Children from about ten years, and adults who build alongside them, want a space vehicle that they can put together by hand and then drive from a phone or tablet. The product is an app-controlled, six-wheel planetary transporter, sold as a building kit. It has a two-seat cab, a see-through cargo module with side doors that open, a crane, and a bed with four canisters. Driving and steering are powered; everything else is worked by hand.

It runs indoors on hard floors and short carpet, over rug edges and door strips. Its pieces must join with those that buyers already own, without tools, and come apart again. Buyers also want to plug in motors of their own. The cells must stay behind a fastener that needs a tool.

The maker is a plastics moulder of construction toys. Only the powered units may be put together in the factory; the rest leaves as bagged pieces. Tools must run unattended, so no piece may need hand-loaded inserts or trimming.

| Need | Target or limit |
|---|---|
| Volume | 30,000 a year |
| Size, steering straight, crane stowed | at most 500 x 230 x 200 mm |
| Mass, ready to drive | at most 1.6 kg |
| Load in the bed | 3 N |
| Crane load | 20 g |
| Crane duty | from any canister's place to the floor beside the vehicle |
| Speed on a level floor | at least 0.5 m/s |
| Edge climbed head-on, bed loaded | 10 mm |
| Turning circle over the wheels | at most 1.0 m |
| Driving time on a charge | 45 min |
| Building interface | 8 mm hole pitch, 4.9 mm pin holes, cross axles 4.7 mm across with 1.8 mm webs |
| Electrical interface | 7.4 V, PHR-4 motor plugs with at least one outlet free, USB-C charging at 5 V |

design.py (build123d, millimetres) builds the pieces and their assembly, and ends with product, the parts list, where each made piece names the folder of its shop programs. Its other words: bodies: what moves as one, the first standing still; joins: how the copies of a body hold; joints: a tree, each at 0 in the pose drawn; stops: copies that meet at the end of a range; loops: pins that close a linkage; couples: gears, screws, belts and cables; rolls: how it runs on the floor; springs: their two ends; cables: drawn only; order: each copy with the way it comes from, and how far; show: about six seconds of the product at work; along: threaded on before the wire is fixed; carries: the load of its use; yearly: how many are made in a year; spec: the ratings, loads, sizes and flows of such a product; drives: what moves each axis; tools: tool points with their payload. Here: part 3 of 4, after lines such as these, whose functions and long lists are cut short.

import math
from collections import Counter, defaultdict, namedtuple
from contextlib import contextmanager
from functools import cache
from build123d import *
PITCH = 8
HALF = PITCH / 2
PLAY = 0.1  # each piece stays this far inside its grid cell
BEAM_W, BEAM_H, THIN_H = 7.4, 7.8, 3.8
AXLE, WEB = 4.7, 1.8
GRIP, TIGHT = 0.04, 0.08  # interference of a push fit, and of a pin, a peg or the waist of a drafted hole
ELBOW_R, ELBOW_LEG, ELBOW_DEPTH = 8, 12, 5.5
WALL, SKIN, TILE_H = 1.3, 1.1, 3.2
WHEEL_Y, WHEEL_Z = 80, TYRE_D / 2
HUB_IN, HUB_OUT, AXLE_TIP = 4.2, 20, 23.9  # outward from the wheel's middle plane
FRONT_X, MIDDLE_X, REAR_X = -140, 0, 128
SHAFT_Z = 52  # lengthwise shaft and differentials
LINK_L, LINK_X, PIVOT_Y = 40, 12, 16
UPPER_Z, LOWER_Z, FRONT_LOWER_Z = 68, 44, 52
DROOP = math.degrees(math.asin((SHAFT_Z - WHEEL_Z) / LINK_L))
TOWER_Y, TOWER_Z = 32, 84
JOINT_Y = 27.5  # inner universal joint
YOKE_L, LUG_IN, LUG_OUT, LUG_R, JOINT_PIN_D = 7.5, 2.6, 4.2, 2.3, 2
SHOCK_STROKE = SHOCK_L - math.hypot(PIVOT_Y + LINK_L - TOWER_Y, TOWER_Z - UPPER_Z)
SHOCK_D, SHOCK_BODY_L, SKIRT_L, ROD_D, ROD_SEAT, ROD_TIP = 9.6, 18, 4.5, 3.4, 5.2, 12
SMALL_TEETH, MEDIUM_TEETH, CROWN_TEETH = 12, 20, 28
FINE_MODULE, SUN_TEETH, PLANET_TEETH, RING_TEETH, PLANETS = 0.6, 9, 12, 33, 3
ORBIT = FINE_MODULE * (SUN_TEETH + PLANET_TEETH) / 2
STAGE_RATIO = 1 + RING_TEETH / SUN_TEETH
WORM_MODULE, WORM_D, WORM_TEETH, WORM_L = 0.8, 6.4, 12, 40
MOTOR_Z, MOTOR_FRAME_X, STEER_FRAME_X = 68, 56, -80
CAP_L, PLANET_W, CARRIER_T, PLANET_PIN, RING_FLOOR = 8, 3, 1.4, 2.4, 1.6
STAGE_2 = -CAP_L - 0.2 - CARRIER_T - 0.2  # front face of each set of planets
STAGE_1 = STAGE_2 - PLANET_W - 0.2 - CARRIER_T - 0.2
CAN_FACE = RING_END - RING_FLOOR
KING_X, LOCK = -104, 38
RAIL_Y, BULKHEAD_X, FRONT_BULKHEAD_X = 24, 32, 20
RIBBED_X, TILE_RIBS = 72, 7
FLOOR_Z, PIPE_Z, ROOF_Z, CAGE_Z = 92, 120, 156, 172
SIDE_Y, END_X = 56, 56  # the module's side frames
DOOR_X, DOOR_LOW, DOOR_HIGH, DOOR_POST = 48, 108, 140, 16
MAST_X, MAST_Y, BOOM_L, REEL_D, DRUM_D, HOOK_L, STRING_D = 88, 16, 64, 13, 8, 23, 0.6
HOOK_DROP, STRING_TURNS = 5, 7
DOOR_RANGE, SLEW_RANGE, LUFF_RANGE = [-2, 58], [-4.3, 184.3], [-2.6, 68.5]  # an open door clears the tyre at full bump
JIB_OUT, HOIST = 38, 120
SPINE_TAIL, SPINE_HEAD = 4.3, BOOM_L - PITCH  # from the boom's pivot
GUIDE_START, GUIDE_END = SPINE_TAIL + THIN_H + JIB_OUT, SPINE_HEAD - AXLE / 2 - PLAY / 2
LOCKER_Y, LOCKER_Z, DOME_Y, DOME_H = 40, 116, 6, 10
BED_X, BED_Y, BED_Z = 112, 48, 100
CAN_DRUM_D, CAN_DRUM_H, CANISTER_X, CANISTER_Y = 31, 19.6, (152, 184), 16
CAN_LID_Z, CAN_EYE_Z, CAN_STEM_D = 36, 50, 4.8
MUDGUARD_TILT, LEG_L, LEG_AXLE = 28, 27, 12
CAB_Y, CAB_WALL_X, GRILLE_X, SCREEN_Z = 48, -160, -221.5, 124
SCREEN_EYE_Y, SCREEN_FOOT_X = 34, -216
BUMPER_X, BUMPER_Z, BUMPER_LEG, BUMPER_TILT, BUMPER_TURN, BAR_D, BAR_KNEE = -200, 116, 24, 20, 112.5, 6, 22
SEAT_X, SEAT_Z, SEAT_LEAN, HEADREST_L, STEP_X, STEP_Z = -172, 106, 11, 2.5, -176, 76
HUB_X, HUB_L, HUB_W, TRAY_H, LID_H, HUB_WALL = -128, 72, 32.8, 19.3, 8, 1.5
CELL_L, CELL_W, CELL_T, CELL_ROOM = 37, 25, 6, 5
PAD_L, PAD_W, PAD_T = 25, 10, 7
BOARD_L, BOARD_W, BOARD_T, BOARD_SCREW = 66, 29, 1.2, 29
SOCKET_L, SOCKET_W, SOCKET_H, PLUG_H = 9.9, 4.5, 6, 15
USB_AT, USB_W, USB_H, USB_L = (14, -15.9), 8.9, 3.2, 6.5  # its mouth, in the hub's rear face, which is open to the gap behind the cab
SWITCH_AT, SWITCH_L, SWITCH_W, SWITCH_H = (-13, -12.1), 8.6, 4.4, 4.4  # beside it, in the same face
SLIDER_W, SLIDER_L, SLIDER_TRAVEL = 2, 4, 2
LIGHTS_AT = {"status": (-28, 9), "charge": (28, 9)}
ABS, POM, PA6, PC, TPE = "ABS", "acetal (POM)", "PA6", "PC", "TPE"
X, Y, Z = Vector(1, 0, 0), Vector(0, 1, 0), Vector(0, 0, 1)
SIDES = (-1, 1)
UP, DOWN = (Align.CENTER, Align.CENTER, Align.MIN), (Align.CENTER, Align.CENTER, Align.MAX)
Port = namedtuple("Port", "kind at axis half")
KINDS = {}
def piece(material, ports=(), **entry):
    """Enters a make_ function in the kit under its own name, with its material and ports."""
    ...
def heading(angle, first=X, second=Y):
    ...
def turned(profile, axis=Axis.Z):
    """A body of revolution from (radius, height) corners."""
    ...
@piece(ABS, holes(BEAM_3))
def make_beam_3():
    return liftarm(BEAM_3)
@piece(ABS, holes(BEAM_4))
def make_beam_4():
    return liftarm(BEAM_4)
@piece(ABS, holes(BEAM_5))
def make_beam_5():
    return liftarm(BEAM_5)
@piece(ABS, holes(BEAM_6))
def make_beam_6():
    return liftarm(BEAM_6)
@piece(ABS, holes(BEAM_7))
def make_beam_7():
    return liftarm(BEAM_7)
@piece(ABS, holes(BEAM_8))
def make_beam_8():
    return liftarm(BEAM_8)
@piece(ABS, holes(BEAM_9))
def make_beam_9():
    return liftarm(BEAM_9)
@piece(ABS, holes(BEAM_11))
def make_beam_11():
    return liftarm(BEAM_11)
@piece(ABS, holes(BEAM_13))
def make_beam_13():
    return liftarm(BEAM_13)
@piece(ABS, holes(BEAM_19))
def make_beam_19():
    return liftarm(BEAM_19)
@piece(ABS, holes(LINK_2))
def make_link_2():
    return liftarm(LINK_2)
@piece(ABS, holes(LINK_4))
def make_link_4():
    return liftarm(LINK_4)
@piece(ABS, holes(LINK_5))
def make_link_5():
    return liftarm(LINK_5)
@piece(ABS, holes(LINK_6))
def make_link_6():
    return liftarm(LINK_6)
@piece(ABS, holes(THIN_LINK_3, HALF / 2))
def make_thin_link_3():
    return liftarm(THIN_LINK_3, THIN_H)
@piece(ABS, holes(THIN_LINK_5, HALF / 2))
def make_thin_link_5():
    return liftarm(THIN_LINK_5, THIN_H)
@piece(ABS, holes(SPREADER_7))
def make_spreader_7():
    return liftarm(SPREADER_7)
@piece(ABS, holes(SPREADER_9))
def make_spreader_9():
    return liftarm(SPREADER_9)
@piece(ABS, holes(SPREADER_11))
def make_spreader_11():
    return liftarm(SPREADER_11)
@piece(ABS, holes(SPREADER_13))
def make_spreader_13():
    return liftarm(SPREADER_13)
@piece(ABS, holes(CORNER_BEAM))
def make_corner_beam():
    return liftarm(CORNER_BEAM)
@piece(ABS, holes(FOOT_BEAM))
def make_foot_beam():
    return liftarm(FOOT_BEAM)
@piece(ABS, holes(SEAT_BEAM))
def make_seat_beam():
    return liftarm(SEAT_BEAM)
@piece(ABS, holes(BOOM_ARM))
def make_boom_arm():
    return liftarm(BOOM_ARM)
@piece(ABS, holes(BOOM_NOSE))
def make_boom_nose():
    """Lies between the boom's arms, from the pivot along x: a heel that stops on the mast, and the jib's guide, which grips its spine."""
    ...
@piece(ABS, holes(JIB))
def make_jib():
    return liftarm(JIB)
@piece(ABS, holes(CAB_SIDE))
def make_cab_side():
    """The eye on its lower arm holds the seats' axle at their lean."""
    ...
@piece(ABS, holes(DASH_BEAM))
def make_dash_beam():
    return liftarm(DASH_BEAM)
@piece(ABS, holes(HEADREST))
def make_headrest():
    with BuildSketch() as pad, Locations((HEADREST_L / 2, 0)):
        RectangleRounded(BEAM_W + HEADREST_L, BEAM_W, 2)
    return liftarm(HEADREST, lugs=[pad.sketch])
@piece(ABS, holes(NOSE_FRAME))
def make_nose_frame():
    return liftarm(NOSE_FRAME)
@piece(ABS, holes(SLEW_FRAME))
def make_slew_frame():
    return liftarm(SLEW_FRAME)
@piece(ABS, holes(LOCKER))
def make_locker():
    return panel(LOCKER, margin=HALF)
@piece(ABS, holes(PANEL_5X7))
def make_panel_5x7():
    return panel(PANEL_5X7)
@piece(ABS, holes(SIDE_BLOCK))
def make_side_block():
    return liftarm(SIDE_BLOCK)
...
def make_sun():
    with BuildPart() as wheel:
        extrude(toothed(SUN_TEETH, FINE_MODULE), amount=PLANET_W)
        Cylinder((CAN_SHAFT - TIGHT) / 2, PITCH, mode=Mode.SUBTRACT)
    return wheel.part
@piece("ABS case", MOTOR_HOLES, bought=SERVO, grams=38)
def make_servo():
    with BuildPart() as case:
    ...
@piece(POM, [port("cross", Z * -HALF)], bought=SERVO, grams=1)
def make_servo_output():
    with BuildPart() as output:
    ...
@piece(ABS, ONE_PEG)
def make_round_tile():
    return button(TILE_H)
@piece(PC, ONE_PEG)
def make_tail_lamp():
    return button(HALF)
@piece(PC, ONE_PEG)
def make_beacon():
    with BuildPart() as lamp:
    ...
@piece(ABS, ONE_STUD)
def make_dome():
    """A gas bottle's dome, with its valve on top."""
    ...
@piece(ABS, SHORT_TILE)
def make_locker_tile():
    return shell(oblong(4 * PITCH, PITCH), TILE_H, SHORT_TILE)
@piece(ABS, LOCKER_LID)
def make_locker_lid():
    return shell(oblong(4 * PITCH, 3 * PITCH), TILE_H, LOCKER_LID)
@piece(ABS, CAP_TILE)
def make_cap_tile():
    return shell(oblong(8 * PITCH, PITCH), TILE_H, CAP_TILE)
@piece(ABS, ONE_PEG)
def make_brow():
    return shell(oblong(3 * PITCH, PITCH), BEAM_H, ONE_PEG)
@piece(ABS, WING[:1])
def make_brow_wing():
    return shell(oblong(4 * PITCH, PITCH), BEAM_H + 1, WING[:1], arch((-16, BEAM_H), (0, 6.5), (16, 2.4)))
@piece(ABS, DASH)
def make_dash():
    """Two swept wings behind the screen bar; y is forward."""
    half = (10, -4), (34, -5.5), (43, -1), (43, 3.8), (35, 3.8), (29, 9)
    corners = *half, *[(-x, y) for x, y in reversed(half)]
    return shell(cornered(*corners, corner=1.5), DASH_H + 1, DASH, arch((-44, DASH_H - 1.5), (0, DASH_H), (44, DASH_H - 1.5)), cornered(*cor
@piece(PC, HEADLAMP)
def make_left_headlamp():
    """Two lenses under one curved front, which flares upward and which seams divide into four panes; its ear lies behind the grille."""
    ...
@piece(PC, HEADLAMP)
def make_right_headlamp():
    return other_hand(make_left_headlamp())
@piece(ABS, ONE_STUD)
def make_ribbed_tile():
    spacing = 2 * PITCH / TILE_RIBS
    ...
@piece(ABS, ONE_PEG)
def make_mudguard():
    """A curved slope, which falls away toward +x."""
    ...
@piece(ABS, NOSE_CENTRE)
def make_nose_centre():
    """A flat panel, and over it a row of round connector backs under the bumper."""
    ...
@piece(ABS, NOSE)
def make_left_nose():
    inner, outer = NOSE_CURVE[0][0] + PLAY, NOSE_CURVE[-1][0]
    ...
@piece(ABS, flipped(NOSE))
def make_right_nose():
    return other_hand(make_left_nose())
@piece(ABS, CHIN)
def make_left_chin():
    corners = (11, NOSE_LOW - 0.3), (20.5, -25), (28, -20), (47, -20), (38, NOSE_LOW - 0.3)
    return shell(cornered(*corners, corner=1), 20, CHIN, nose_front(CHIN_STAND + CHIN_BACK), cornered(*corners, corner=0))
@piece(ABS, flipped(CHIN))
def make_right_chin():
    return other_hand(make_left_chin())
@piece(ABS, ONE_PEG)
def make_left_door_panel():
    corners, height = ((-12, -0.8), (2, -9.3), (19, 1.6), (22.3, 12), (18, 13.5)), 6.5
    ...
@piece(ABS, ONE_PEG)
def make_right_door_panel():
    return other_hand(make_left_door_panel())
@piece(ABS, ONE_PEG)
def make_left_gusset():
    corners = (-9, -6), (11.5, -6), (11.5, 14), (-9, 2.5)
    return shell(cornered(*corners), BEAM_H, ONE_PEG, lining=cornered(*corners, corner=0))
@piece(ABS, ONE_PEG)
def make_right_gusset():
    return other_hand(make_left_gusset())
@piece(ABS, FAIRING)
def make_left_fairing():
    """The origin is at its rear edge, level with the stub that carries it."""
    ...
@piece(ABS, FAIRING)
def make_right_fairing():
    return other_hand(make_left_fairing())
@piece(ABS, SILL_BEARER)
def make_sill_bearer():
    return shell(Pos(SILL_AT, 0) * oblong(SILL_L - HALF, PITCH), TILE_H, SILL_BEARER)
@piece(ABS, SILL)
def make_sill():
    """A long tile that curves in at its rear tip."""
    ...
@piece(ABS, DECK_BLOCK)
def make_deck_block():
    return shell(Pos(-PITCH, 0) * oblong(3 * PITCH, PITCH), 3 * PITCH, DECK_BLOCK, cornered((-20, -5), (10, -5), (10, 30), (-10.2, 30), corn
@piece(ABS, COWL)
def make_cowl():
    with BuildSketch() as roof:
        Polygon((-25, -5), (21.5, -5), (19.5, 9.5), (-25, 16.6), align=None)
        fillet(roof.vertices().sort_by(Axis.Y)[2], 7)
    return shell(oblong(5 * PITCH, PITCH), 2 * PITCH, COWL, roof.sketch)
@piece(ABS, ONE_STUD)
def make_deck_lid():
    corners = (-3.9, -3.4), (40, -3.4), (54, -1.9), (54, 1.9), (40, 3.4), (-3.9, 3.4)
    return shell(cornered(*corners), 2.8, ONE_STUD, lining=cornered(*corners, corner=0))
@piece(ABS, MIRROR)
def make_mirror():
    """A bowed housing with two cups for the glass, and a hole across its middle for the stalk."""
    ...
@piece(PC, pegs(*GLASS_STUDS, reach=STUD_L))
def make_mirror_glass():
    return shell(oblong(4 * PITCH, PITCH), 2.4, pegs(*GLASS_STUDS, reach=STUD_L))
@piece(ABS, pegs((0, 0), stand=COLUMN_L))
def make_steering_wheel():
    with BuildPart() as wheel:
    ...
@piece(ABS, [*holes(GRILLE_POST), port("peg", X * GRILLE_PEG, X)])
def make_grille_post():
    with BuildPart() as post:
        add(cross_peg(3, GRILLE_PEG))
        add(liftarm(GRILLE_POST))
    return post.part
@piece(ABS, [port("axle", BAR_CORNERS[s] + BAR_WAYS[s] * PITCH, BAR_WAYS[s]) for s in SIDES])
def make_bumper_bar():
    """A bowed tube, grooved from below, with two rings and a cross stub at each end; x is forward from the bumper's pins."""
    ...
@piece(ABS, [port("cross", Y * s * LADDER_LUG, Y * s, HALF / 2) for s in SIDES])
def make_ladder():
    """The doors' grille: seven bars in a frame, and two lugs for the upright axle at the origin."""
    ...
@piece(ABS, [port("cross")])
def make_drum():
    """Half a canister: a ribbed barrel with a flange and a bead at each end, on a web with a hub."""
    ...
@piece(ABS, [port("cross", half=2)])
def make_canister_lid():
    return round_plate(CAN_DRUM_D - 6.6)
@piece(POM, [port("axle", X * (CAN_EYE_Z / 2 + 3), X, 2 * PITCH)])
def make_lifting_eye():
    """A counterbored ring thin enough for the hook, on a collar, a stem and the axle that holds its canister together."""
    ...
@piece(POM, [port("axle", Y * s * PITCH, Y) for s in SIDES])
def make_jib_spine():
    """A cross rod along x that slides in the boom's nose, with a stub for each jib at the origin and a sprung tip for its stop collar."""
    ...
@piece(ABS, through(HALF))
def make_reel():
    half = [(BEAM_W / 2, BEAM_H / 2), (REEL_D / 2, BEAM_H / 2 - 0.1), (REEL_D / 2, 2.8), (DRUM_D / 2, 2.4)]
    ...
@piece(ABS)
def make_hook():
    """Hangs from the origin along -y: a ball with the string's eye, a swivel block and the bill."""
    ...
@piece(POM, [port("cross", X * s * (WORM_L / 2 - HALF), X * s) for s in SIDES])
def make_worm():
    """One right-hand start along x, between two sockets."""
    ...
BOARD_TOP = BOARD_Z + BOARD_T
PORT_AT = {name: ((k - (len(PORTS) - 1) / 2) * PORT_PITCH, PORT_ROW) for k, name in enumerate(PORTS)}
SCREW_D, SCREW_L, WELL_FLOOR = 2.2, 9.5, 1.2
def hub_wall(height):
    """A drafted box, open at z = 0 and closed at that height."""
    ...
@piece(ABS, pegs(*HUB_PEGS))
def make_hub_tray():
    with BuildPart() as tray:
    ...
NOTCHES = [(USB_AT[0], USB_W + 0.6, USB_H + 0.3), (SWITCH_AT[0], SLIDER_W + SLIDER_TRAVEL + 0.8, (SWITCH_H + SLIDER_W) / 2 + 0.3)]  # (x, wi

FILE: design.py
def lid_notches():
    """The room of the openings in the lid's rear wall, which run out at its rim."""
    with BuildPart() as room:
        for x, width, height in NOTCHES:
            with BuildSketch(), Locations((x, (HUB_WALL - HUB_W) / 2)):
                Rectangle(width, HUB_WALL + 1)
            extrude(amount=BOARD_TOP - TRAY_H + height, taper=2)
    return room.part


@piece(ABS)
def make_hub_lid():
    """Stands on the tray's rim; two wells reach down to the board, and notches let out the switch and the charging socket."""
    foot = BOARD_TOP - TRAY_H
    with BuildPart() as lid:
        add(hub_wall(LID_H))
        with GridLocations(2 * BOARD_SCREW, 0, 2, 1):
            add(turned([(0, foot), (3.5, foot), (3.7, LID_H - 1), (0, LID_H - 1)]))
            add(turned([(0, foot), (1.2, foot), (1.2, foot + WELL_FLOOR), (2.35, foot + WELL_FLOOR), (2.55, LID_H), (0, LID_H)]), mode=Mode.SUBTRACT)
        with BuildSketch(Plane.XY.offset(LID_H)):
            with Locations(*PORT_AT.values()):
                RectangleRounded(SOCKET_L + 0.8, SOCKET_W + 1, 0.5)
            with Locations(*LIGHTS_AT.values()):
                Circle(1.2)
        extrude(amount=-HUB_WALL, mode=Mode.SUBTRACT)
        add(lid_notches(), mode=Mode.SUBTRACT)
    return lid.part


@piece("FR4")
def make_hub_board():
    with BuildPart() as board:
        with BuildSketch():
            RectangleRounded(BOARD_L, BOARD_W, 2)
            with GridLocations(2 * BOARD_SCREW, 0, 2, 1):
                Circle(1.2, mode=Mode.SUBTRACT)
        extrude(amount=BOARD_T)
    return board.part


@piece("lithium polymer", bought="lithium pack 2S 7.4 V 500 mAh, two 602535 pouch cells with protection board, centre tap and 10k thermistor", grams=20)
def make_cell_pack():
    with BuildPart() as pack:
        Box(CELL_L, CELL_W, 2 * CELL_T, align=UP)
        fillet(pack.edges().filter_by(Axis.X), 1.5)
    return pack.part


@piece("foam", bought=f"self-adhesive foam pad {PAD_L} x {PAD_W} x {PAD_T}", grams=0.2)
def make_cell_pad():
    """The board squeezes it, and it keeps the pack down."""
    with BuildPart() as pad:
        Box(PAD_L, PAD_W, PAD_T, align=UP)
    return pad.part


@piece("PA66", bought="JST B4B-PH-K socket, 4 poles, 2 A", grams=0.3)
def make_port_socket():
    """Mates with JST PHR-4; the slot in one wall is its key."""
    with BuildPart() as socket:
        Box(SOCKET_L, SOCKET_W, SOCKET_H, align=UP)
        with Locations((0, 0, 1.8)):
            Box(SOCKET_L - 1, SOCKET_W - 1, SOCKET_H, align=UP, mode=Mode.SUBTRACT)
            with Locations((0, SOCKET_W / 2)):
                Box(5, 2, SOCKET_H, align=UP, mode=Mode.SUBTRACT)
    return socket.part


@piece("PA66", bought="motor lead's plug: JST PHR-4 in a moulded grip, 4 poles, 2 A", grams=0.4)
def make_plug():
    with BuildPart() as plug:
        with Locations((0, 0, 1.8)):
            Box(SOCKET_L - 1 + GRIP, SOCKET_W - 1 + GRIP, SOCKET_H, align=UP)
            with Locations((0, SOCKET_W / 2 - 0.5)):
                Box(4.6, 1, SOCKET_H, align=UP)  # key
        with Locations((0, 0, SOCKET_H + 0.2)):
            Box(SOCKET_L, SOCKET_W, PLUG_H - SOCKET_H - 0.2, align=UP)  # moulded grip
    return plug.part


@piece("stainless steel", bought="USB-C socket GCT USB4125, power only, 5 V 3 A", grams=0.6)
def make_usb_socket():
    """Mates with a USB Type-C plug; its mouth is at the origin, and opens toward -y."""
    mouth = Plane.XZ.shift_origin((0, 0, USB_H / 2))
    with BuildPart() as socket:
        with BuildSketch(mouth):
            SlotOverall(USB_W, USB_H)
        extrude(amount=-USB_L)
        with BuildSketch(mouth):
            SlotOverall(8.34, 2.56)
        extrude(amount=-6.2, mode=Mode.SUBTRACT)
        with Locations((0, USB_L, USB_H / 2)):
            Box(6.7, 4.8, 0.7, align=(Align.CENTER, Align.MAX, Align.CENTER))  # tongue
    return socket.part


SLIDE_SWITCH = "slide switch C&K OS102011MA1Q, right angle, with detent, 12 V 0.1 A"


def slider_shape(longer=0, wider=0):
    """The switch's knob and the carriage behind it, or with more length and width their room."""
    with BuildPart() as slider, Locations((0, 0, SWITCH_H / 2)):
        Box(2 * SLIDER_W + longer, SLIDER_W + wider, SLIDER_W + 1 + wider)
        Box(SLIDER_W + longer + wider, SWITCH_W / 2 + SLIDER_L, SLIDER_W + wider, align=(Align.CENTER, Align.MAX, Align.CENTER))
    return slider.part


@piece("steel", bought=SLIDE_SWITCH, grams=0.4)
def make_power_switch():
    with BuildPart() as switch:
        Box(SWITCH_L, SWITCH_W, SWITCH_H, align=UP)
        add(slider_shape(SLIDER_TRAVEL, PLAY), mode=Mode.SUBTRACT)
    return switch.part


@piece("PA66", bought=SLIDE_SWITCH, grams=0.1)
def make_switch_slider():
    return slider_shape()


@piece("steel", bought=f"TAPPING {SCREW_D}x{SCREW_L}")
def make_hub_screw():
    with BuildPart() as screw:
        add(turned([(0, -SCREW_L), (0.2, -SCREW_L), (SCREW_D / 2, 1.76 - SCREW_L), (SCREW_D / 2, 0), (2.1, 0), (2.1, 1.06), (1.4, 1.83), (0, 1.83)]))
        with Locations((0, 0, 0.8)):
            Box(2.2, 0.5, 2, align=UP, mode=Mode.SUBTRACT)
            Box(0.5, 2.2, 2, align=UP, mode=Mode.SUBTRACT)
    return screw.part

# ---- The building instructions ----
FINISHES = {"black": "#1c1d20 plastic", "dark grey": "#54575b plastic", "grey": "#b4b6b9 plastic", "white": "#f0f0f0 plastic", "orange": "#f5821f plastic", "red": "#d0141e plastic",
            "blue": "#2a78d0 plastic", "tan": "#dcd0a0 plastic", "yellow": "#f7d117 plastic", "clear": "clear", "amber": "clear orange", "ruby": "clear red",
            "rubber": "#45484b rubber", "steel": "steel", "green": "green", "foil": "aluminium", "brown": "#9a7358 plastic"}
FITS = {("pin", "hole"): "snap", ("peg", "hole"): "snap", ("stud", "hole"): "press", ("axle", "cross"): "press"}
TRAVEL = 30
PIECES, PLACES, BODIES, PORTS_OF = {}, defaultdict(list), defaultdict(list), {}
JOINS, JOINTS, LOOPS, COUPLES, STOPS, SPRINGS, GROUPS, CABLES = ([] for _ in range(8))
STAGES = [([], [])]  # the steps and copies of the model, and of each group that is being built aside
SITE = {"body": "chassis", "turn": Location()}
CAB_TURN = Pos(KING_X, 0, 0) * Rot(0, 0, LOCK) * Pos(-KING_X, 0, 0)


def spot(at):
    """A point of the section being built, where it stands in the product."""
    return [round(v, 9) for v in (SITE["turn"] * Pos(at)).position]


def bearing(way):
    """A direction of the section being built, as it points in the product."""
    return [round(v, 12) for v in (SITE["turn"] * Pos(way)).position - SITE["turn"].position]


@contextmanager
def site(**changes):
    """What is put in this block belongs to that body, or stands with that turn."""
    before = dict(SITE)
    SITE.update(changes)
    yield
    SITE.update(before)


def cell(at):
    return tuple(round(v, 1) + 0.0 for v in at)

def enter(kind, colour, at, x, z, body=None):
    """Adds a copy to the kit, and gives its name."""
    name = f"{kind} {colour}" if colour not in ("rubber", "steel", "green", "foil") else kind
    place = Location(Plane(at, x_dir=x, z_dir=z))
    PIECES[name] = kind, colour
    PLACES[name].append(SITE["turn"] * place)
    copy = f"{name}-{len(PLACES[name])}"
    BODIES[body or SITE["body"]].append(copy)
    PORTS_OF[copy] = [Port(p.kind, (place * Pos(p.at)).position, (place * Pos(p.axis)).position - place.position, p.half) for p in KINDS[kind].ports]
    return copy


def step(copies, way, travel=TRAVEL):
    steps, present = STAGES[-1]
    steps.append({"put": copies, "from": bearing(way), "travel": travel} if steps else {"put": copies})
    present += [c for c in copies if c in PORTS_OF]


def detour(*moves):
    """The last step comes in by these straight moves, listed from its place outward."""
    steps = STAGES[-1][0]
    steps[-1] = {"put": steps[-1]["put"], "path": [bearing(move) for move in moves]}


def square_to(way):
    return Z.cross(way).cross(way) * -1 if abs(way.Z) < 0.99 else X


def free_holes(copies, way):
    """The holes of these copies that lie along way and hold nothing yet, by their place."""
    taken = {cell(p.at + p.axis * k) for c in [*copies, *STAGES[-1][1]] for p in PORTS_OF[c] if p.kind in ("pin", "peg", "stud") for k in range(round(HALF - p.half), round(p.half), PITCH)}
    return {cell(p.at): c for c in copies for p in PORTS_OF[c] if p.kind == "hole" and abs(p.axis.dot(way)) > 0.999 and cell(p.at) not in taken}


def pin_on(copies, way, pins):
    """Pins for what comes from way: behind the holes listed, or else the two outermost into each neighbour."""
    if pins is None:
        there, pairs = free_holes(STAGES[-1][1], way), defaultdict(list)
        for at, copy in free_holes(copies, way).items():
            if neighbour := there.get(cell(Vector(at) - way * PITCH)):
                pairs[copy, neighbour].append(at)
        pins = sorted({end(found) for found in pairs.values() for end in (min, max)})
    if pins:
        step([enter("Pin", "black", Vector(at) - way * HALF, way, square_to(way)) for at in pins], way, 2 * PITCH)


def put(kind, colour, at, way=Z, x=X, z=Z, pins=None, travel=TRAVEL, body=None):
    """One step: a piece with its own x and z along these comes from way, on to its pins."""
    copy = enter(kind, colour, at, x, z, body)
    pin_on([copy], way, pins)
    step([copy], way, travel)
    return copy


@contextmanager
def group(name, way, pins=None, travel=TRAVEL):
    """What is put in this block is built aside, and then comes from way as one."""
    STAGES.append(([], []))
    yield
    steps, copies = STAGES.pop()
    name = f"{name} {sum(g['group'].startswith(name) for g in GROUPS) + 1}"
    GROUPS.append({"group": name, "steps": steps})
    pin_on(copies, way, pins)
    step([f"@{name}"], way, travel)
    STAGES[-1][1].extend(copies)


def beam(colour, a, b, through, way, family="Beam", **more):
    """A straight piece from hole a to hole b, with its holes along through."""
    a, b = Vector(a), Vector(b)
    return put(f"{family} {round((b - a).length / PITCH) + 1}", colour, (a + b) / 2, way, (b - a).normalized(), through, **more)


def rod(kind, colour, at, way, z=None, **more):
    """A pin, bush or axle, pushed on along its own length."""
    return put(kind, colour, at, way, way, z or square_to(way), **more)


def shaft(length, colour, at, way, z=None, **more):
    return rod(f"Axle {length}", colour, at, way, z, **{"travel": length + PITCH, **more})


def long_pin(at, way):
    """A three-cell pin whose short end goes into the hole at that place; the next two pieces take the rest."""
    return rod("Long pin", "black", Vector(at) + way * HALF, way)


def plug(kind, colour, hole, way):
    """A pin with something else at its outer end, pushed into the hole at that place."""
    return put(kind, colour, Vector(hole) + way * HALF, way, -way, square_to(way), travel=2 * PITCH)


def headed_axle(colour, hole, way):
    """Pushed through the cross hole at that place, up to its head."""
    return put("Headed axle", colour, Vector(hole) + way * BEAM_H / 2, way, -way, square_to(way))


def cover(kind, colour, hole, way, x=X):
    """A shell, pressed on over the hole at that place."""
    return put(kind, colour, Vector(hole) + way * HALF, way, x, way, pins=())


def elbow(at, way, legs, face):
    """A quarter bend with its legs along these, and its smooth side toward face."""
    first, second = legs
    return put("Elbow", "dark grey", at, way, first if first.cross(second).dot(face) > 0 else second, face)


def hinge(name, on, at, axis, **more):
    JOINTS.append({"name": name, "type": "hinge", "on": on, "moves": name, "at": spot(at), "axis": bearing(axis), **more})


def loop(first, second, at, axis):
    LOOPS.append({"between": [first, second], "at": spot(at), "axis": bearing(axis)})


def mesh(follows, drive, ratio, follower, driver):
    COUPLES.append({"follows": follows, "drive": drive, "ratio": ratio, "between": [follower, driver]})


def cable(d, finish, *points):
    """A lead through these (body, place, direction); the cab's are given as if it stood straight."""
    way = []
    for body, at, along in points:
        with site(turn=CAB_TURN if body == "cab" else Location()):
            way.append([body, spot(at), bearing(Vector(along).normalized())])
    CABLES.append({"d": d, "finish": finish, "through": way})


def plugged():
    """A join for every pin, peg, stud and axle and each hole that it sits in."""
    body = {copy: name for name, copies in BODIES.items() for copy in copies}
    lines = defaultdict(list)
    for copy, ports in PORTS_OF.items():
        for p in ports:
            way = p.axis if p.axis.dot(Vector(1, 0.3, 0.1)) > 0 else -p.axis
            lines[cell(way * 10), cell(p.at - way * p.at.dot(way))].append((copy, p, p.at.dot(way)))
    found = {(a, b, FITS[p.kind, q.kind]) for line in lines.values() for a, p, s in line for b, q, t in line
             if (p.kind, q.kind) in FITS and a != b and body[a] == body[b] and abs(s - t) < p.half + q.half - 1.5}
    return [list(join) for join in sorted(found)]


SIDE_NAMES = {-1: "left", 1: "right"}
NAMED = {}


def half_shaft(name, x, s):
    """Inner yoke, spider, shaft, spider and outer yoke; the shaft lies parallel to the links."""
    out, slope = Y * s, heading(-DROOP, Y * s, Z)
    inner = Vector(x, s * JOINT_Y, SHAFT_Z)
    outer = inner + slope * LINK_L
    with group("half shaft", out, travel=40):
        middle = put("Half shaft", "grey", (inner + outer) / 2, x=slope, z=X.cross(slope), body=f"{name} half shaft")
        for end, at, way, yoke_body in (("inner", inner, -out, f"{name} side gear"), ("outer", outer, out, f"{name} wheel")):
            cross_piece = put("Spider", "white", at, slope * way.dot(out), travel=10, body=f"{name} {end} spider")
            NAMED[name, end] = put(f"{end.capitalize()} yoke", "black", at, way, way, X, travel=10, body=yoke_body)
            dowel = put("Joint pin", "steel", at - Z * HALF, travel=10, body=f"{name} {end} spider")
            JOINS.extend([[cross_piece, middle, "snap"], [dowel, cross_piece, "press"]])
    hinge(f"{name} inner spider", f"{name} side gear", inner, Z)
    hinge(f"{name} half shaft", f"{name} inner spider", inner, X)
    hinge(f"{name} outer spider", f"{name} half shaft", outer, X)
    for e in SIDES:
        loop(f"{name} outer spider", f"{name} wheel", outer + Z * e * (LUG_IN + LUG_OUT) / 2, Z)


def axle_frame(x):
    put("Frame 5x7", "dark grey", (x, 0, SHAFT_Z))
    for e in SIDES:
        put("Bulkhead", "black", (x + e * BULKHEAD_X, 0, TOWER_Z), X * e, Y, X)


def differential(name, x, ahead, crown_side):
    """The driving bevel goes on its shaft; the filled cage is lowered behind it, moved into mesh, and shut in by the half shafts. ahead points to the motor."""
    at, cage = Vector(x, 0, SHAFT_Z), f"{name} differential"
    pinion = put("Drive bevel", "tan", at, -ahead, Y, ahead, body="drive")
    detour(ahead * -10, Z * TRAVEL)
    with group("differential", Z):
        carrier = put("Differential", "dark grey", at, x=X, z=Y * crown_side, body=cage)
        with group("bevels", X):
            clock = heading(180 / SMALL_TEETH)
            planet = put("Side bevel", "tan", at, x=clock, body=f"{name} planet")
            gears = {s: put("Side bevel", "tan", at, Y * s, z=Y * s, body=f"{name} {SIDE_NAMES[s]} side gear") for s in SIDES}
        rod("Planet axle", "red", at, Z, clock, body=f"{name} planet")
    detour(ahead * -5, Z * TRAVEL)
    hinge(cage, "chassis", at, Y)
    hinge(f"{name} planet", cage, at, Z)
    mesh(cage, "drive", -MEDIUM_TEETH / CROWN_TEETH * ahead.X * crown_side, carrier, pinion)
    for s in SIDES:
        side = f"{name} {SIDE_NAMES[s]}"
        hinge(f"{side} side gear", cage, at, Y)
        mesh(f"{side} side gear", f"{name} planet", -s, gears[s], planet)
        half_shaft(side, x, s)


def gearmotor():
    at = lambda depth, off=Vector(): Vector(MOTOR_FRAME_X + HALF - depth, 0, MOTOR_Z) + off
    with group("gearmotor", X, travel=60):
        case = put("Motor case", "grey", at(0), x=Y, z=-X)
        JOINS.append([put("Grommet", "rubber", at(GROMMET_Z, (Z - Y) * LEAD_AT), X, Y, X, travel=PITCH), case, "press"])
        with group("can motor", -X, travel=60):
            can = put("Can motor", "steel", at(CAN_FACE), x=Y, z=-X)
            rotor = enter("Can motor shaft", "steel", at(CAN_FACE), Y, -X, "rotor")
            STAGES[-1][0][-1]["put"].append(rotor)
            ring = put("Ring gear", "white", at(0), -X, Y, -X)
            sun = put("Sun", "white", at(STAGE_1 - PLANET_W), -X, -Y, -X, body="rotor")
        JOINS.extend([[sun, rotor, "press"], [ring, case, "press"]])
        for stage, front, kind, sun_body in (("first carrier", STAGE_1, "First carrier", "rotor"), ("motor output", STAGE_2, "Output carrier", "first carrier")):
            planets = []
            for k in range(PLANETS):
                way = heading(360 * k / PLANETS, Y, -Z)
                planets.append(put("Planet", "white", at(front - PLANET_W, way * ORBIT), -X, way, -X, body=f"{stage} planet {k + 1}"))
                hinge(f"{stage} planet {k + 1}", stage, at(front, way * ORBIT), X)
                mesh(f"{stage} planet {k + 1}", stage, -RING_TEETH / PLANET_TEETH, planets[-1], ring)
            hinge(sun_body, "chassis", at(0), X)
            mesh(sun_body, stage, STAGE_RATIO, sun, planets[0])
            sun = put(kind, "orange", at(front + 0.2), -X, Y, -X, body=stage)
        JOINS.append([put("Motor cap", "dark grey", at(0), -X, Y, -X), case, "snap"])
        rod("Stop axle", "grey", at(PITCH), -X, body="motor output")
    hinge("motor output", "chassis", at(0), X)
    NAMED.update(can=can, rotor=rotor)


def corner(name, on, x, s, lower_z, bulkheads):
    """Two pairs of links, the upright and the shock absorber of one wheel."""
    out, slope, driven = Y * s, heading(-DROOP, Y * s, Z), lower_z == LOWER_Z
    pivots = {"lower": Vector(x, s * PIVOT_Y, lower_z), "upper": Vector(x, s * PIVOT_Y, UPPER_Z)}
    tower, foot = Vector(x, s * TOWER_Y, TOWER_Z), pivots["upper"] + slope * LINK_L
    down = (foot - tower).normalized()
    with group("corner", out, travel=45):
        put("Upright" if driven else "Front upright", "dark grey", (x, foot.Y, WHEEL_Z), x=out, z=X * s, body=f"{name} upright")
        with group("shock absorber", -down):
            body = put("Shock body", "red", tower, x=down, z=X * s, body=f"{name} shock")
            coil = put("Shock spring", "steel", foot - down * ROD_SEAT, down, X, -down, body=f"{name} shock rod")
            stem = put("Shock rod", "black", foot, down, -down, -X * s, body=f"{name} shock rod")
            JOINS.append([stem, body, "snap"])
        for level, pivot in pivots.items():
            with site(body=f"{name} {level} link"):
                shaft(32, "black", pivot + slope * LINK_L, X, slope)
                for e in SIDES:
                    beam("white" if (level, driven, e) == ("upper", False, -1) else "black", pivot + X * e * LINK_X, pivot + X * e * LINK_X + slope * LINK_L, X, X * e, "Link", pins=())
    away = X if x > 0 else -X
    for level, pivot in pivots.items():
        with site(body=f"{name} {level} link"):
            for e in SIDES if driven else ():
                put("Bush", "grey", pivot + X * e * (bulkheads - PITCH), out, X, slope)
            shaft(2 * bulkheads + PITCH, "grey", pivot, away, slope)
    for e in SIDES:
        put("Bush", "black", tower + X * e * PITCH, Z)
    shaft(2 * bulkheads + PITCH, "grey", tower, away)
    hinge(f"{name} upper link", on, pivots["upper"], X * s, range=[0, DROOP], holds_by="load")
    hinge(f"{name} upright", f"{name} upper link", foot, X)
    hinge(f"{name} lower link", on, pivots["lower"], X)
    hinge(f"{name} shock", on, tower, X)
    JOINTS.append({"name": f"{name} shock rod", "type": "slide", "on": f"{name} shock", "moves": f"{name} shock rod", "at": spot(foot), "axis": bearing(-down), "range": [0, SHOCK_STROKE]})
    loop(f"{name} lower link", f"{name} upright", pivots["lower"] + slope * LINK_L, X)
    loop(f"{name} shock rod", f"{name} upper link", foot, X)
    STOPS.extend({"joint": f"{name} upper link", "at": end, "between": [stem, body]} for end in (0, DROOP))
    SPRINGS.append({"copy": coil, "from": [f"{name} shock rod", spot(foot - down * ROD_SEAT)], "to": [f"{name} shock", spot(tower + down * SHOCK_BODY_L)]})
    hinge(f"{name} wheel", f"{name} upright", (x, s * WHEEL_Y, WHEEL_Z), Y)


def wheel(name, x, s):
    at, out = Vector(x, s * WHEEL_Y, WHEEL_Z), Y * s
    with site(body=f"{name} wheel"):
        if x == FRONT_X:
            collar = put("Axle collar", "tan", (x, s * COLLAR_Y, WHEEL_Z), X, X, -out)
            NAMED[name, "outer"] = rod("Front wheel axle", "black", at + out * (AXLE_TIP - FRONT_AXLE_L / 2), out, travel=40)
            JOINS.append([NAMED[name, "outer"], collar, "snap"])
        with group("wheel", out):
            rim = put("Rim", "grey", at, z=out)
            tyre = put("Tyre", "rubber", at, out, X, out, travel=45)
            dome = put("Wheel cover", "clear", at, out, X, out)
        cap = put("Wheel cap", "amber", at + out * (AXLE_TIP - THIN_H / 2), out, X, out)
    JOINS.extend([[tyre, rim, "press"], [dome, rim, "press"], [NAMED[name, "outer"], cap, "snap"]])
    return [f"{name} wheel", tyre]


def build_chassis():
    across = {"x": Y, "z": X}
    axle_frame(MIDDLE_X)
    rod("Axle 104", "black", ((MIDDLE_X + REAR_X) / 2, 0, SHAFT_Z), X, body="drive")
    gears_x = MOTOR_FRAME_X - PITCH
    put("Gear bracket", "black", (gears_x - PITCH, 0, SHAFT_Z), X, travel=80, **across)
    wheel_gear = put("Spur 20", "tan", (gears_x, 0, SHAFT_Z), X, Y, X, travel=80, body="drive")
    with group("motor", X, travel=80):
        put("Motor frame", "black", (MOTOR_FRAME_X, 0, MOTOR_Z), **across)
        gearmotor()
        pinion = put("Spur 12", "black", (gears_x, 0, MOTOR_Z), -X, Y, X, body="motor output")
    hinge("drive", "chassis", (0, 0, SHAFT_Z), X)
    mesh("motor output", "drive", -MEDIUM_TEETH / SMALL_TEETH, pinion, wheel_gear)
    with group("rear axle", X, travel=40):
        axle_frame(REAR_X)
    differential("middle", MIDDLE_X, X, -1)
    differential("rear", REAR_X, -X, 1)
    with group("steering", -X):
        put("Steering frame", "black", (STEER_FRAME_X, 0, MOTOR_Z), **across)
        face = (STEER_FRAME_X + HALF, 0, MOTOR_Z)
        with group("servo", X):
            servo = put("Servo", "dark grey", face, x=Z, z=-X)
            output = enter("Servo output", "orange", face, Y, -X, "servo")
            STAGES[-1][0][-1]["put"].append(output)
            rod("Stop axle", "grey", (STEER_FRAME_X - HALF, 0, MOTOR_Z), -X, body="servo")
        NAMED.update(servo=servo, output=output, steering_bevel=put("Steering bevel", "tan", (KING_X, 0, MOTOR_Z), -X, Y, X, body="servo"))
        put("Chassis hitch", "black", (KING_X, 0, LOWER_Z), -X, Y)
        put("Stop hitch", "black", (KING_X, 0, TOWER_Z), Z, Y)
    hinge("servo", "chassis", face, X)
    for s in SIDES:
        for z, first, last in ((60, -80, -32), (60, 32, 96), (68, 40, 88), (76, -80, 16), (76, 24, 168), (84, 40, 88)):
            beam("black", (first, s * RAIL_Y, z), (last, s * RAIL_Y, z), Y, Y * s, pins=[(x, s * RAIL_Y, z) for x in (STEER_FRAME_X, -BULKHEAD_X, BULKHEAD_X, MOTOR_FRAME_X, REAR_X - BULKHEAD_X, REAR_X + BULKHEAD_X) if first <= x <= last])
        for name, x in (("middle", MIDDLE_X), ("rear", REAR_X)):
            corner(f"{name} {SIDE_NAMES[s]}", "chassis", x, s, LOWER_Z, BULKHEAD_X)

def build_front_axle():
    """The front axle on its two bulkheads, and the king pin that couples it to the chassis.

    Each of the chassis's hitches lies next to one of the cab's, so the pin works in shear; lifted by the cab, the upper two pull with 35 N across their pins.
    """
    with site(body="cab"):
        with group("front axle", -X, pins=()), site(turn=CAB_TURN):
            for e in SIDES:
                put("Front bulkhead", "black", (FRONT_X + e * FRONT_BULKHEAD_X, 0, TOWER_Z), x=Y, z=X)
            for s in SIDES:
                beam("black", (FRONT_X - FRONT_BULKHEAD_X, s * RAIL_Y, 76), (FRONT_X + FRONT_BULKHEAD_X, s * RAIL_Y, 76), Y, Y * s)
                corner(f"front {SIDE_NAMES[s]}", "cab", FRONT_X, s, FRONT_LOWER_Z, FRONT_BULKHEAD_X)
            put("Cab hitch", "grey", (KING_X, 0, FRONT_LOWER_Z), X, -Y)
            crown = put("Steering crown", "dark grey", (KING_X, 0, MOTOR_Z), X, X, -Z)
            put("Cab hitch", "grey", (KING_X, 0, UPPER_Z), X, -Y)
            put("Bush", "grey", (KING_X, 0, UPPER_Z + PITCH), Z, Z, X)
            put("Hitch bearer", "black", (FRONT_X + FRONT_BULKHEAD_X, 0, FLOOR_Z), Z, -Y)
        shaft(56, "black", (KING_X, 0, (LOWER_Z + FLOOR_Z) / 2), Z, heading(LOCK))
    JOINTS.append({"name": "steering", "type": "hinge", "on": "chassis", "moves": "cab", "at": [KING_X, 0, MOTOR_Z], "axis": [0, 0, 1], "range": [-2 * LOCK, 0]})
    mesh("servo", "steering", CROWN_TEETH / SMALL_TEETH, NAMED["steering_bevel"], crown)


def fit_wheels():
    with site(turn=CAB_TURN):
        front = [wheel(f"front {SIDE_NAMES[s]}", FRONT_X, s) for s in SIDES]
    return front + [wheel(f"{name} {SIDE_NAMES[s]}", x, s) for name, x in (("middle", MIDDLE_X), ("rear", REAR_X)) for s in SIDES]


def trim_chassis():
    """The module's feet, and the fittings along the rails."""
    for s in SIDES:
        out, y = Y * s, s * (RAIL_Y + PITCH)
        with group("brace", out):  # ties the front rails against shear
            beam("black", (-72, s * RAIL_Y, MOTOR_Z), (-40, s * RAIL_Y, MOTOR_Z), Y, out)
            put("Corner beam", "black", (-END_X, y, MOTOR_Z - PITCH), out, X, Y)
        put("Foot beam", "grey", (-DOOR_X, y, FLOOR_Z), out, -X, Y)
        beam("grey", (DOOR_X, y, 76), (DOOR_X, y, FLOOR_Z), Y, out)
        for x in (-END_X, -DOOR_X, DOOR_X) if s < 0 else ():
            put("Spreader 7", "grey", (x, 0, FLOOR_Z), Y, Y)
        for e in SIDES:
            plug("Knob pin", "tan", (e * 64, s * RAIL_Y, 76), out)
            plug("Axle pin", "grey", (e * 24, s * RAIL_Y, 76), out)
            rod("Bush", "grey", (e * 24, y, 76), out)
            with group("stay", out):
                put("Eye connector", "grey" if e > 0 else "dark grey", (e * 64, y, MOTOR_Z), x=X * e, z=Y)
                shaft(24, "black", (e * 80, y, MOTOR_Z), X * e)
                rod("Bush", "grey" if e > 0 else "dark grey", (e * 88, y, MOTOR_Z), X * e)
        cover("Mudguard", "dark grey", (REAR_X + BULKHEAD_X + PITCH, s * RAIL_Y, 76), out, heading(-MUDGUARD_TILT, X, Z))
        cover("Ribbed tile", "black", (RIBBED_X, s * RAIL_Y, TOWER_Z), out)
    shaft(24, "grey", (-END_X, 0, 101), Z)
    for k, colour in enumerate(("white", "white", "red")):
        put("Round plate", colour, (-END_X, 0, FLOOR_Z + 6 + k * HALF))
    put("Elbow", "grey", (-END_X, 0, PIPE_Z), Z, -Z, -Y)


def door(s):
    """A loop of tubes with a ladder grille, which folds down on a friction axle until the lug of its hinge meets the beam."""
    name, out, y, middle = f"{SIDE_NAMES[s]} door", Y * s, s * SIDE_Y, (DOOR_LOW + DOOR_HIGH) / 2
    rows, knuckles = (DOOR_LOW, DOOR_HIGH), {}
    with site(body=name):
        spindle = rod("Friction axle", "grey", (0, y, FLOOR_Z), X)
        for e in SIDES:
            knuckles[e] = put("Door hinge" if e == s else "Corner connector", "dark grey", (e * DOOR_POST, y, FLOOR_Z), X * e, -X * e, Y * e)
            shaft(24, "grey", (e * DOOR_POST, y, DOOR_LOW), Z)
        with group("door loop", Z):
            put("Thin link 5", "dark grey", (-HALF / 2, y, middle), x=Z, z=X)
            for z in rows:
                shaft(24, "grey", (0, y, z), X)
            put("Thin link 5", "dark grey", (HALF / 2, y, middle), X, Z, X, pins=())
            for e in SIDES:
                for z in rows:
                    put("Straight connector", "dark grey", (e * DOOR_POST, y, z), X * e)
                    shaft(20, "grey", (e * 31, y, z), X * e)
                put("Thin link 5", "dark grey", (e * 30, y, middle), X * e, Z, X, pins=())
                with group("door end", X * e):
                    elbow((e * DOOR_X, y, DOOR_LOW), Z, (-X * e, Z), out)
                    shaft(16, "dark grey", (e * DOOR_X, y, middle), Z)
                    if e == s:
                        put("Link 2", "dark grey", (e * DOOR_X, y + s * HALF, middle), x=Y)
                    else:
                        put("Short cross block", "dark grey", (e * DOOR_X, y + s * PITCH, middle), Z, -out, X)
                    elbow((e * DOOR_X, y, DOOR_HIGH), Z, (-X * e, -Z), out)
            put("Ladder", "white", (s * DOOR_X, y + s * PITCH, middle), out, -X * s, out)
            shaft(24, "dark grey", (s * DOOR_X, y + s * PITCH, middle), Z)
        for e in SIDES:
            rod("Sleeve", "orange", (e * DOOR_POST, y, DOOR_LOW + PITCH), Z)
            detour(Z * 9, out * -12, X * e * 60)
    hinge(name, "chassis", (0, y, FLOOR_Z), X * -s, range=DOOR_RANGE, holds_by=[spindle, NAMED["hinge beam"]])
    STOPS.append({"joint": name, "at": DOOR_RANGE[1], "between": [knuckles[s], NAMED["hinge beam"]]})


def module_roof():
    beam("white", (-40, 0, ROOF_Z), (40, 0, ROOF_Z), Y, Z)
    for s in SIDES:
        beam("white", (-40, s * PITCH, ROOF_Z), (40, s * PITCH, ROOF_Z), Y, Y * s, pins=[(e * (36 + s * HALF), s * PITCH, ROOF_Z) for e in SIDES])
        put("Panel 5x11", "white", (0, s * 32, ROOF_Z), Y * s)
        beam("grey", (-40, s * 48, ROOF_Z - PITCH), (PITCH, s * 48, ROOF_Z - PITCH), Z, -Z)
    for e, colour in zip(SIDES, ("white", "orange")):
        x = e * DOOR_X
        for s in SIDES:
            beam(colour, (x, s * 24, ROOF_Z), (x, s * 48, ROOF_Z), X, X * e, pins=[(x, s * y, ROOF_Z) for y in (24, 48)])
            beam(colour, (x, s * 16, ROOF_Z), (x, s * 16, CAGE_Z), X, X * e)
        beam(colour, (e * 40, -16, ROOF_Z + PITCH), (e * 40, 16, ROOF_Z + PITCH), X, -X * e)
        put("Spreader 13", "grey", (e * END_X, 0, ROOF_Z), X * e, Y, X, pins=[(e * END_X, s * 32, ROOF_Z) for s in SIDES])
    for s in SIDES:
        for x in (-END_X, 0, END_X):
            long_pin((x, s * (SIDE_Y - PITCH), ROOF_Z), Y * s)
        beam("grey", (-DOOR_X, s * SIDE_Y, ROOF_Z), (DOOR_X, s * SIDE_Y, ROOF_Z), Y, Y * s, pins=[(e * 16, s * SIDE_Y, ROOF_Z) for e in SIDES])


def roof_cage():
    """Rails of bare axles between tees and elbows."""
    y = SIDE_Y + PITCH
    put("Star connector", "dark grey", (0, 0, CAGE_Z))
    for s in SIDES:
        shaft(56, "grey", (0, s * 32, CAGE_Z), Y * s)
        rod("Sleeve", "dark grey", (0, s * 16, CAGE_Z), Y * s, travel=50)
        put("Tee connector", "dark grey", (0, s * y, CAGE_Z), Y * s, -X * s)
    for e in SIDES:
        shaft(48, "grey", (e * 28, 0, CAGE_Z), X * e)
        if e < 0:
            rod("Sleeve", "dark grey", (e * 16, 0, CAGE_Z), X * e, travel=50)
            put("Short cross block", "dark grey", (e * 24, 0, CAGE_Z - PITCH), X * e, Z, Y, travel=50)
        else:
            rod("Joiner", "dark grey", (e * 20, 0, CAGE_Z), X * e, travel=50)
        for s in SIDES:
            shaft(44, "grey", (e * 27, s * y, CAGE_Z), X * e)
            rod("Sleeve", "dark grey", (e * 16, s * y, CAGE_Z), X * e, travel=50)
        with group("cage end", X * e):
            put("Tee connector", "dark grey", (e * END_X, 0, CAGE_Z), x=Y * e)
            for s in SIDES:
                shaft(52, "grey", (e * END_X, s * 31, CAGE_Z), Y * s)
                rod("Joiner", "dark grey", (e * END_X, s * 20, CAGE_Z), Y * s, travel=50)
                elbow((e * END_X, s * y, CAGE_Z), Y * s, (-X * e, -Y * s), Z)
    shaft(16, "grey", (0, 0, CAGE_Z - HALF), -Z)
    rod("Sleeve", "dark grey", (0, 0, CAGE_Z - PITCH), -Z)


def build_module():
    with group("module", Z):
        put("Panel 3x11", "grey", (0, 0, BED_Z))
        for e in SIDES:
            put("Spreader 13", "grey", (e * BULKHEAD_X, 0, FLOOR_Z), -Z, Y)
        for y in (-40, -32, -16, 16, 32, 40):
            beam("grey", (-40, y, BED_Z), (40, y, BED_Z), Z, Z)
        for e in SIDES:
            put("Spreader 13", "grey", (e * 40, 0, FLOOR_Z), -Z, Y, pins=[(e * 40, s * 40, FLOOR_Z) for s in SIDES])
        NAMED["hinge beam"] = put("Hinge beam", "grey", (0, 0, FLOOR_Z), -Z, Y, X)
        for s in SIDES:
            with group("pipe", Z):
                shaft(72, "grey", (0, s * 16, DOOR_LOW), X)
                for e in SIDES:
                    rod("Bush", "grey", (e * PITCH, s * 16, DOOR_LOW), X * e, travel=40)
                    put("Rail post", "grey", (e * 24, s * 16, DOOR_LOW), X * e, X, Y)
            door(s)
        columns = {}
        for s in SIDES:
            for e in SIDES:
                columns[e, s] = put("Bent beam", "grey", (e * END_X, s * SIDE_Y, FLOOR_Z), Y * s, -X * e, Y * e)
            if s < 0:
                with group("module roof", Y, pins=()):
                    module_roof()
        for s in SIDES:
            name, out, y = f"{SIDE_NAMES[s]} door", Y * s, s * (SIDE_Y + PITCH)
            for e in SIDES:
                put("Corner beam", "orange" if e == s else "grey", (e * END_X, y, ROOF_Z), out, -X * e, Y * e, pins=[(e * DOOR_X, y, ROOF_Z), (e * 24, y, ROOF_Z), (e * END_X, y, DOOR_HIGH)])
            put("Eye connector", "dark grey", (0, y, ROOF_Z), out, Z, Y, pins=())
            shaft(16, "grey", (0, y, CAGE_Z - HALF), Z)
            with site(body=name):
                catch = Vector(-s * DOOR_X, y, (DOOR_LOW + DOOR_HIGH) / 2)
                plug("Axle pin", "dark grey", catch, -X * s)
                STOPS.append({"joint": name, "at": DOOR_RANGE[0], "between": [rod("Half bush", "white", catch - X * s * PITCH, -X * s), columns[-s, s]]})
        with group("roof cage", Z):
            roof_cage()
    with group("pipe end", X, travel=PITCH):
        shaft(16, "grey", (-END_X + ELBOW_LEG - ELBOW_DEPTH + PITCH, 0, PIPE_Z), X)
        rod("Sleeve", "grey", (-END_X + ELBOW_LEG + HALF, 0, PIPE_Z), X)


RAISED = {"boom": 45, "jib": JIB_OUT}  # the hook clears the lockers and the bed
OUTBOARD = {"boom": 20, "jib": JIB_OUT, "crank": 180 * WORM_TEETH}  # the hook hangs beside the vehicle
STRING_A_DEGREE = math.pi * (DRUM_D + STRING_D) / 360


def boom():
    """Two arms on the mast's eye, with the reel behind the pivot, and a jib that is pulled out by hand and draws its string off the reel."""
    pivot = Vector(MAST_X, MAST_Y, ROOF_Z)
    reel_at, tip, lengthwise = pivot + (Y + Z) * PITCH, pivot - Y * BOOM_L, {"x": -Y, "z": -X}
    with site(body="boom"):
        put("Boom arm", "dark grey", pivot - X * PITCH, **lengthwise)
        friction = rod("Friction axle", "grey", pivot, X)
        eye_copy = put("Friction eye", "black", pivot, X, -Z, X, body="mast")
        for k in (1, 3):
            long_pin(pivot - (X + Y * k + Z) * PITCH, X)
        with group("boom nose", X, pins=()):
            nose = put("Boom nose", "black", pivot, **lengthwise)
            spine = put("Jib spine", "grey", pivot - Y * SPINE_HEAD, -Y, Y, travel=BOOM_L, body="jib")
            collar = put("Axle collar", "tan", pivot - Y * (SPINE_TAIL + THIN_H / 2), Y, X, Y, travel=PITCH, body="jib")
            JOINS.append([spine, collar, "snap"])
        with group("winch", X, pins=()):
            arm = put("Boom arm", "dark grey", pivot + X * PITCH, **lengthwise)
            with site(body="winch"):
                spindle = rod("Friction axle", "grey", reel_at + X * PITCH, X)
                reel = rod("Reel", "grey", reel_at, -X)
                put("Spur 12", "black", reel_at + X * 2 * PITCH, X, Y, X)
    with site(body="jib"):
        for e in SIDES:
            put("Jib", "grey", tip + X * e * PITCH, X * e, pins=(), **lengthwise)
        shaft(32, "white", tip, X)
    fall = tip - Y * (AXLE + STRING_D) / 2
    hinge("boom", "mast", pivot, -X, range=LUFF_RANGE, holds_by=[friction, eye_copy], after={"jib": JIB_OUT, "winch": 180})
    JOINTS.append({"name": "jib", "type": "slide", "on": "boom", "moves": "jib", "at": spot(pivot - Y * GUIDE_END), "axis": [0, -1, 0], "range": [0, JIB_OUT], "holds_by": [spine, nose]})
    STOPS.extend({"joint": "jib", "at": end, "between": [copy, nose]} for end, copy in ((0, spine), (JIB_OUT, collar)))
    hinge("winch", "boom", reel_at, X, holds_by=[spindle, arm], after=OUTBOARD)
    JOINTS.append({"name": "hook", "type": "cord", "on": "jib", "moves": "hook", "at": spot(fall), "axis": [0, 0, -1], "range": [0, HOIST], "after": OUTBOARD})
    COUPLES.append({"follows": "hook", "drive": "winch", "ratio": STRING_A_DEGREE, "drum": reel})
    NAMED.update(heel=nose, reel=reel, eye=eye_copy, fall=fall, reel_at=reel_at)


def build_bay():
    """The hoist on its worm-driven mast, between two lockers."""
    mast, crank_x, rails = Vector(MAST_X, MAST_Y, 0), MAST_X - PITCH, (MAST_X - 2 * PITCH, MAST_X + 2 * PITCH)
    put("Slew frame", "black", (REAR_X - BULKHEAD_X, 0, FLOOR_Z))
    with site(body="crank"):
        worm = put("Worm", "grey", (crank_x, MAST_Y, FLOOR_Z), Z, Y)
        for s, length in zip(SIDES, (64, 32)):
            shaft(length, "grey", (crank_x, s * (60 - length / 2), FLOOR_Z), Y * s)
            put("Round plate", "tan", (crank_x, s * 46, FLOOR_Z), Y * s, X, Y * s)
            rod("Bush", "grey", (crank_x, s * 52, FLOOR_Z), Y * s)
            rod("Half bush", "white", (crank_x, s * 58, FLOOR_Z), Y * s)
    for x in rails:
        for s in SIDES:
            long_pin((x, s * LOCKER_Y, FLOOR_Z), Z)
        beam("black", (x, -40, BED_Z), (x, 40, BED_Z), Z, Z, pins=())
    with group("mast", Z, travel=40):
        beam("black", (MAST_X, -40, BED_Z), (MAST_X, 40, BED_Z), Z, Z)
        with site(body="mast"):
            shaft(64, "grey", mast + Z * (FLOOR_Z + ROOF_Z - PITCH) / 2, Z)
            wheel_copy = put("Worm wheel", "tan", mast + Z * FLOOR_Z, -Z, pins=())
    for y in (-LOCKER_Y, MAST_Y - PITCH, MAST_Y, MAST_Y + PITCH, LOCKER_Y):
        ends = [(x, y, BED_Z + PITCH) for x in rails]
        beam("dark grey", *ends, Z, Z, pins=ends * (abs(y) < LOCKER_Y), travel=50)
    with site(body="mast"):
        lug = put("Link 2", "black", mast + Z * LOCKER_Z - Y * HALF, x=Y, travel=45)
        rod("Joiner", "black", mast + Z * 128, Z, travel=40)
        collar = rod("Bush", "black", mast + Z * 140, Z)
    for s, end in zip(SIDES, SLEW_RANGE):
        STOPS.append({"joint": "mast", "at": end, "between": [lug, plug("Knob pin", "tan", (crank_x, MAST_Y + s * PITCH, BED_Z + PITCH), Z)]})
        out, at = Y * s, Vector(MAST_X, s * LOCKER_Y, LOCKER_Z)
        with group("locker", Z):
            put("Locker", "grey", at, x=-X * s)
            cover("Round tile", "orange", at + out * PITCH - X * PITCH, out)
            with group("outrigger", out):
                head = at + out * 2 * PITCH + X * HALF
                put("Outrigger leg", "white", head, x=X, z=-Y)
                shaft(16, "red", head - Z * LEG_AXLE, X)
                put("Thin link 3", "dark grey", head - Z * (LEG_AXLE + PITCH) - X * 6, -X, Z, X, pins=())
                rod("Half bush", "white", head - Z * LEG_AXLE + X * 6, X)
            cover("Locker lid", "dark grey", at, Z, -X * s)
            cover("Locker tile", "grey", at + out * PITCH + Z * TILE_H, Z)
            for e in SIDES:
                cover("Dome", "orange", at - out * DOME_Y + X * e * PITCH + Z * TILE_H, Z)
    hinge("crank", "chassis", (crank_x, 0, FLOOR_Z), Y, after=RAISED)
    hinge("mast", "chassis", mast + Z * FLOOR_Z, Z, range=SLEW_RANGE, after=RAISED)
    mesh("mast", "crank", 1 / WORM_TEETH, wheel_copy, worm)
    with group("boom", Z):
        boom()
    STOPS.extend({"joint": "boom", "at": end, "between": pair} for end, pair in zip(LUFF_RANGE, ([NAMED["heel"], collar], [NAMED["reel"], NAMED["eye"]])))
    NAMED["hook"] = put("Hook", "grey", NAMED["fall"] - Z * HOOK_DROP, -Y, -Y, -X, body="hook")


def bed_side(s):
    """Skirt, orange rail and white panel, with the handrail and lamps."""
    out, y, panel_x, panel_z = Y * s, s * BED_Y, BED_X + 6 * PITCH, BED_Z + 2 * PITCH
    end = panel_x + 5 * PITCH
    beam("grey", (BED_X, y, FLOOR_Z), (end - PITCH, y, FLOOR_Z), Z, Z)
    for k in range(3):
        x = BED_X + (3 * k + 1) * PITCH
        put("Side block", "orange", (x, y, BED_Z), Z, X, -Y if k else Y, pins=() if k else None)
        if k:
            put("Long pin", "black", (x, y, BED_Z + HALF), Z, -Z, Y)
    beam("orange", (end - 2 * PITCH, y, BED_Z), (end, y, BED_Z), Z, Z)
    put("Panel 3x11", "white", (panel_x, y, panel_z), Z, X, out, pins=())
    put("Side block", "orange", (BED_X, y, panel_z), -X, Z, Y)
    cover("Cap tile", "grey", (panel_x, y, panel_z + PITCH), Z)
    for k, colour in enumerate(("ruby", "clear", "amber"), -1):
        cover("Tail lamp", colour, (end, y, panel_z + k * PITCH), X, Y)
    plug("Knob pin", "black", (end - PITCH, y, panel_z + PITCH), -out)
    with group("handrail", out):
        at = Vector(panel_x, y + s * PITCH, panel_z - PITCH)
        shaft(72, "white", at, X)
        for e in SIDES:
            rod("Half bush", "white", at + X * e * 26, X * e)
            put("Rail post", "grey", at + X * e * 32, X * e, X, -Z * s)
    with group("exhaust", -Z):
        put("Short cross block", "grey", (end, y, FLOOR_Z))
        with group("exhaust pipe", out):
            headed_axle("brown", (end + PITCH, y + s * PITCH, FLOOR_Z), out)
            rod("Sleeve", "grey", (end + PITCH, y + s * PITCH, FLOOR_Z), -out)


def build_bed():
    bearer, tail, wall_z = REAR_X + BULKHEAD_X, BED_X + 12 * PITCH, BED_Z + 2 * PITCH
    beam("black", (bearer, -40, FLOOR_Z), (bearer, 40, FLOOR_Z), Z, Z)
    with group("bed", Z):
        floor = [put("Panel 5x11", "dark grey", (BED_X + k * PITCH, 0, BED_Z), X, Y) for k in (3, 8)]
        beam("grey", (tail - PITCH, -40, BED_Z), (tail - PITCH, 40, BED_Z), X, X)
        put("Panel 3x11", "grey", (tail, 0, BED_Z + PITCH), X, Y, X)
        beam("grey", (tail, -40, wall_z + PITCH), (tail, 40, wall_z + PITCH), Z, Z, pins=[(tail, s * PITCH, wall_z + PITCH) for s in SIDES])
        cover("Cap tile", "grey", (tail, 0, wall_z + PITCH), Z, Y)
        for s in SIDES:
            for x in (136, 152, 176):
                plug("Axle pin", "grey", (x, s * (BED_Y - PITCH), BED_Z), Y * s)
            with group("bed side", Y * s, pins=()):
                bed_side(s)
            for x in (128, 160):
                headed_axle("grey", (x, s * BED_Y, BED_Z), Y * s)
            if s < 0:
                with group("headboard", Y, pins=()):
                    put("Spreader 11", "grey", (BED_X, 0, BED_Z), x=Y)
                    put("Spreader 11", "grey", (BED_X, 0, wall_z - PITCH), Z, Y)
                    for e in SIDES:
                        for z in (BED_Z, wall_z - PITCH):
                            plug("Axle pin", "grey", (BED_X, e * (BED_Y - PITCH), z), Y * e)
                with group("head rail", Y):
                    shaft(104, "grey", (BED_X, 0, wall_z + PITCH), Y)
                    for k in range(-2, 3):
                        rod("Joiner", "grey", (BED_X, k * 2 * PITCH, wall_z + PITCH), Y, travel=104)
    NAMED["bed floor"] = floor
    for x, board in zip(CANISTER_X, floor):
        for s in SIDES:
            foot = Vector(x, s * CANISTER_Y, BED_Z + BEAM_H / 2)
            with group("canister", Z, travel=40):
                put("Lifting eye", "black", foot + Z * CAN_EYE_Z, x=-Z, z=Y)
                put("Canister lid", "black", foot + Z * CAN_LID_Z, -Z, travel=40)
                put("Drum", "grey", foot + Z * 1.5 * CAN_DRUM_H, -Z, travel=40)
                JOINS.append([put("Drum", "grey", foot + Z * CAN_DRUM_H / 2, -Z), board, "rests"])


def seats():
    """Two seats that lean back on one axle: black backs and orange headrests between light bolsters."""
    up = heading(90 - SEAT_LEAN, X, Z)
    foot = Vector(SEAT_X, 0, SEAT_Z)
    head = foot + up * 4 * PITCH
    shaft(88, "black", foot, Y, up)
    for k in range(-4, 5):
        aside = Y * k * PITCH
        if abs(k) in (1, 4):
            put("Seat beam", "grey", foot + aside, Y, up, Y, pins=(), travel=88)
        elif k:
            beam("black", foot + aside, head - up * PITCH + aside, Y, Y, "Link", pins=(), travel=88)
            put("Headrest", "orange", head + aside, Y, up, Y, travel=88)
        else:
            rod("Sleeve", "black", head, Y, up, travel=88)
        if k == -4:
            shaft(72, "black", head, Y, up)


def grille():
    """Three bars between two flat posts; the top one runs on into the screen bar's ends."""
    at = Vector(GRILLE_X, 0, BUMPER_Z)
    rod("Joiner", "dark grey", at, Y)
    shaft(48, "black", at, Y)
    for s in SIDES:
        put("Thin link 3", "dark grey", at + Y * s * 10, Y * s, Z, Y, pins=())
    for k, length in ((-1, 48), (1, 56)):
        put("Joiner", "dark grey", at + Z * k * PITCH, -X, Y)
        shaft(length, "black", at + Z * k * PITCH, Y)
    for s in SIDES:
        put("Grille post", "dark grey", at + Y * s * 16, Y * s, X, Y, pins=())
        put("Thin link 3", "dark grey", at + Y * s * 22, Y * s, Z, Y, pins=())
        put("Screen end", "dark grey", (GRILLE_X, s * SCREEN_EYE_Y, SCREEN_Z), Y * s, Y * s, -Z * s)
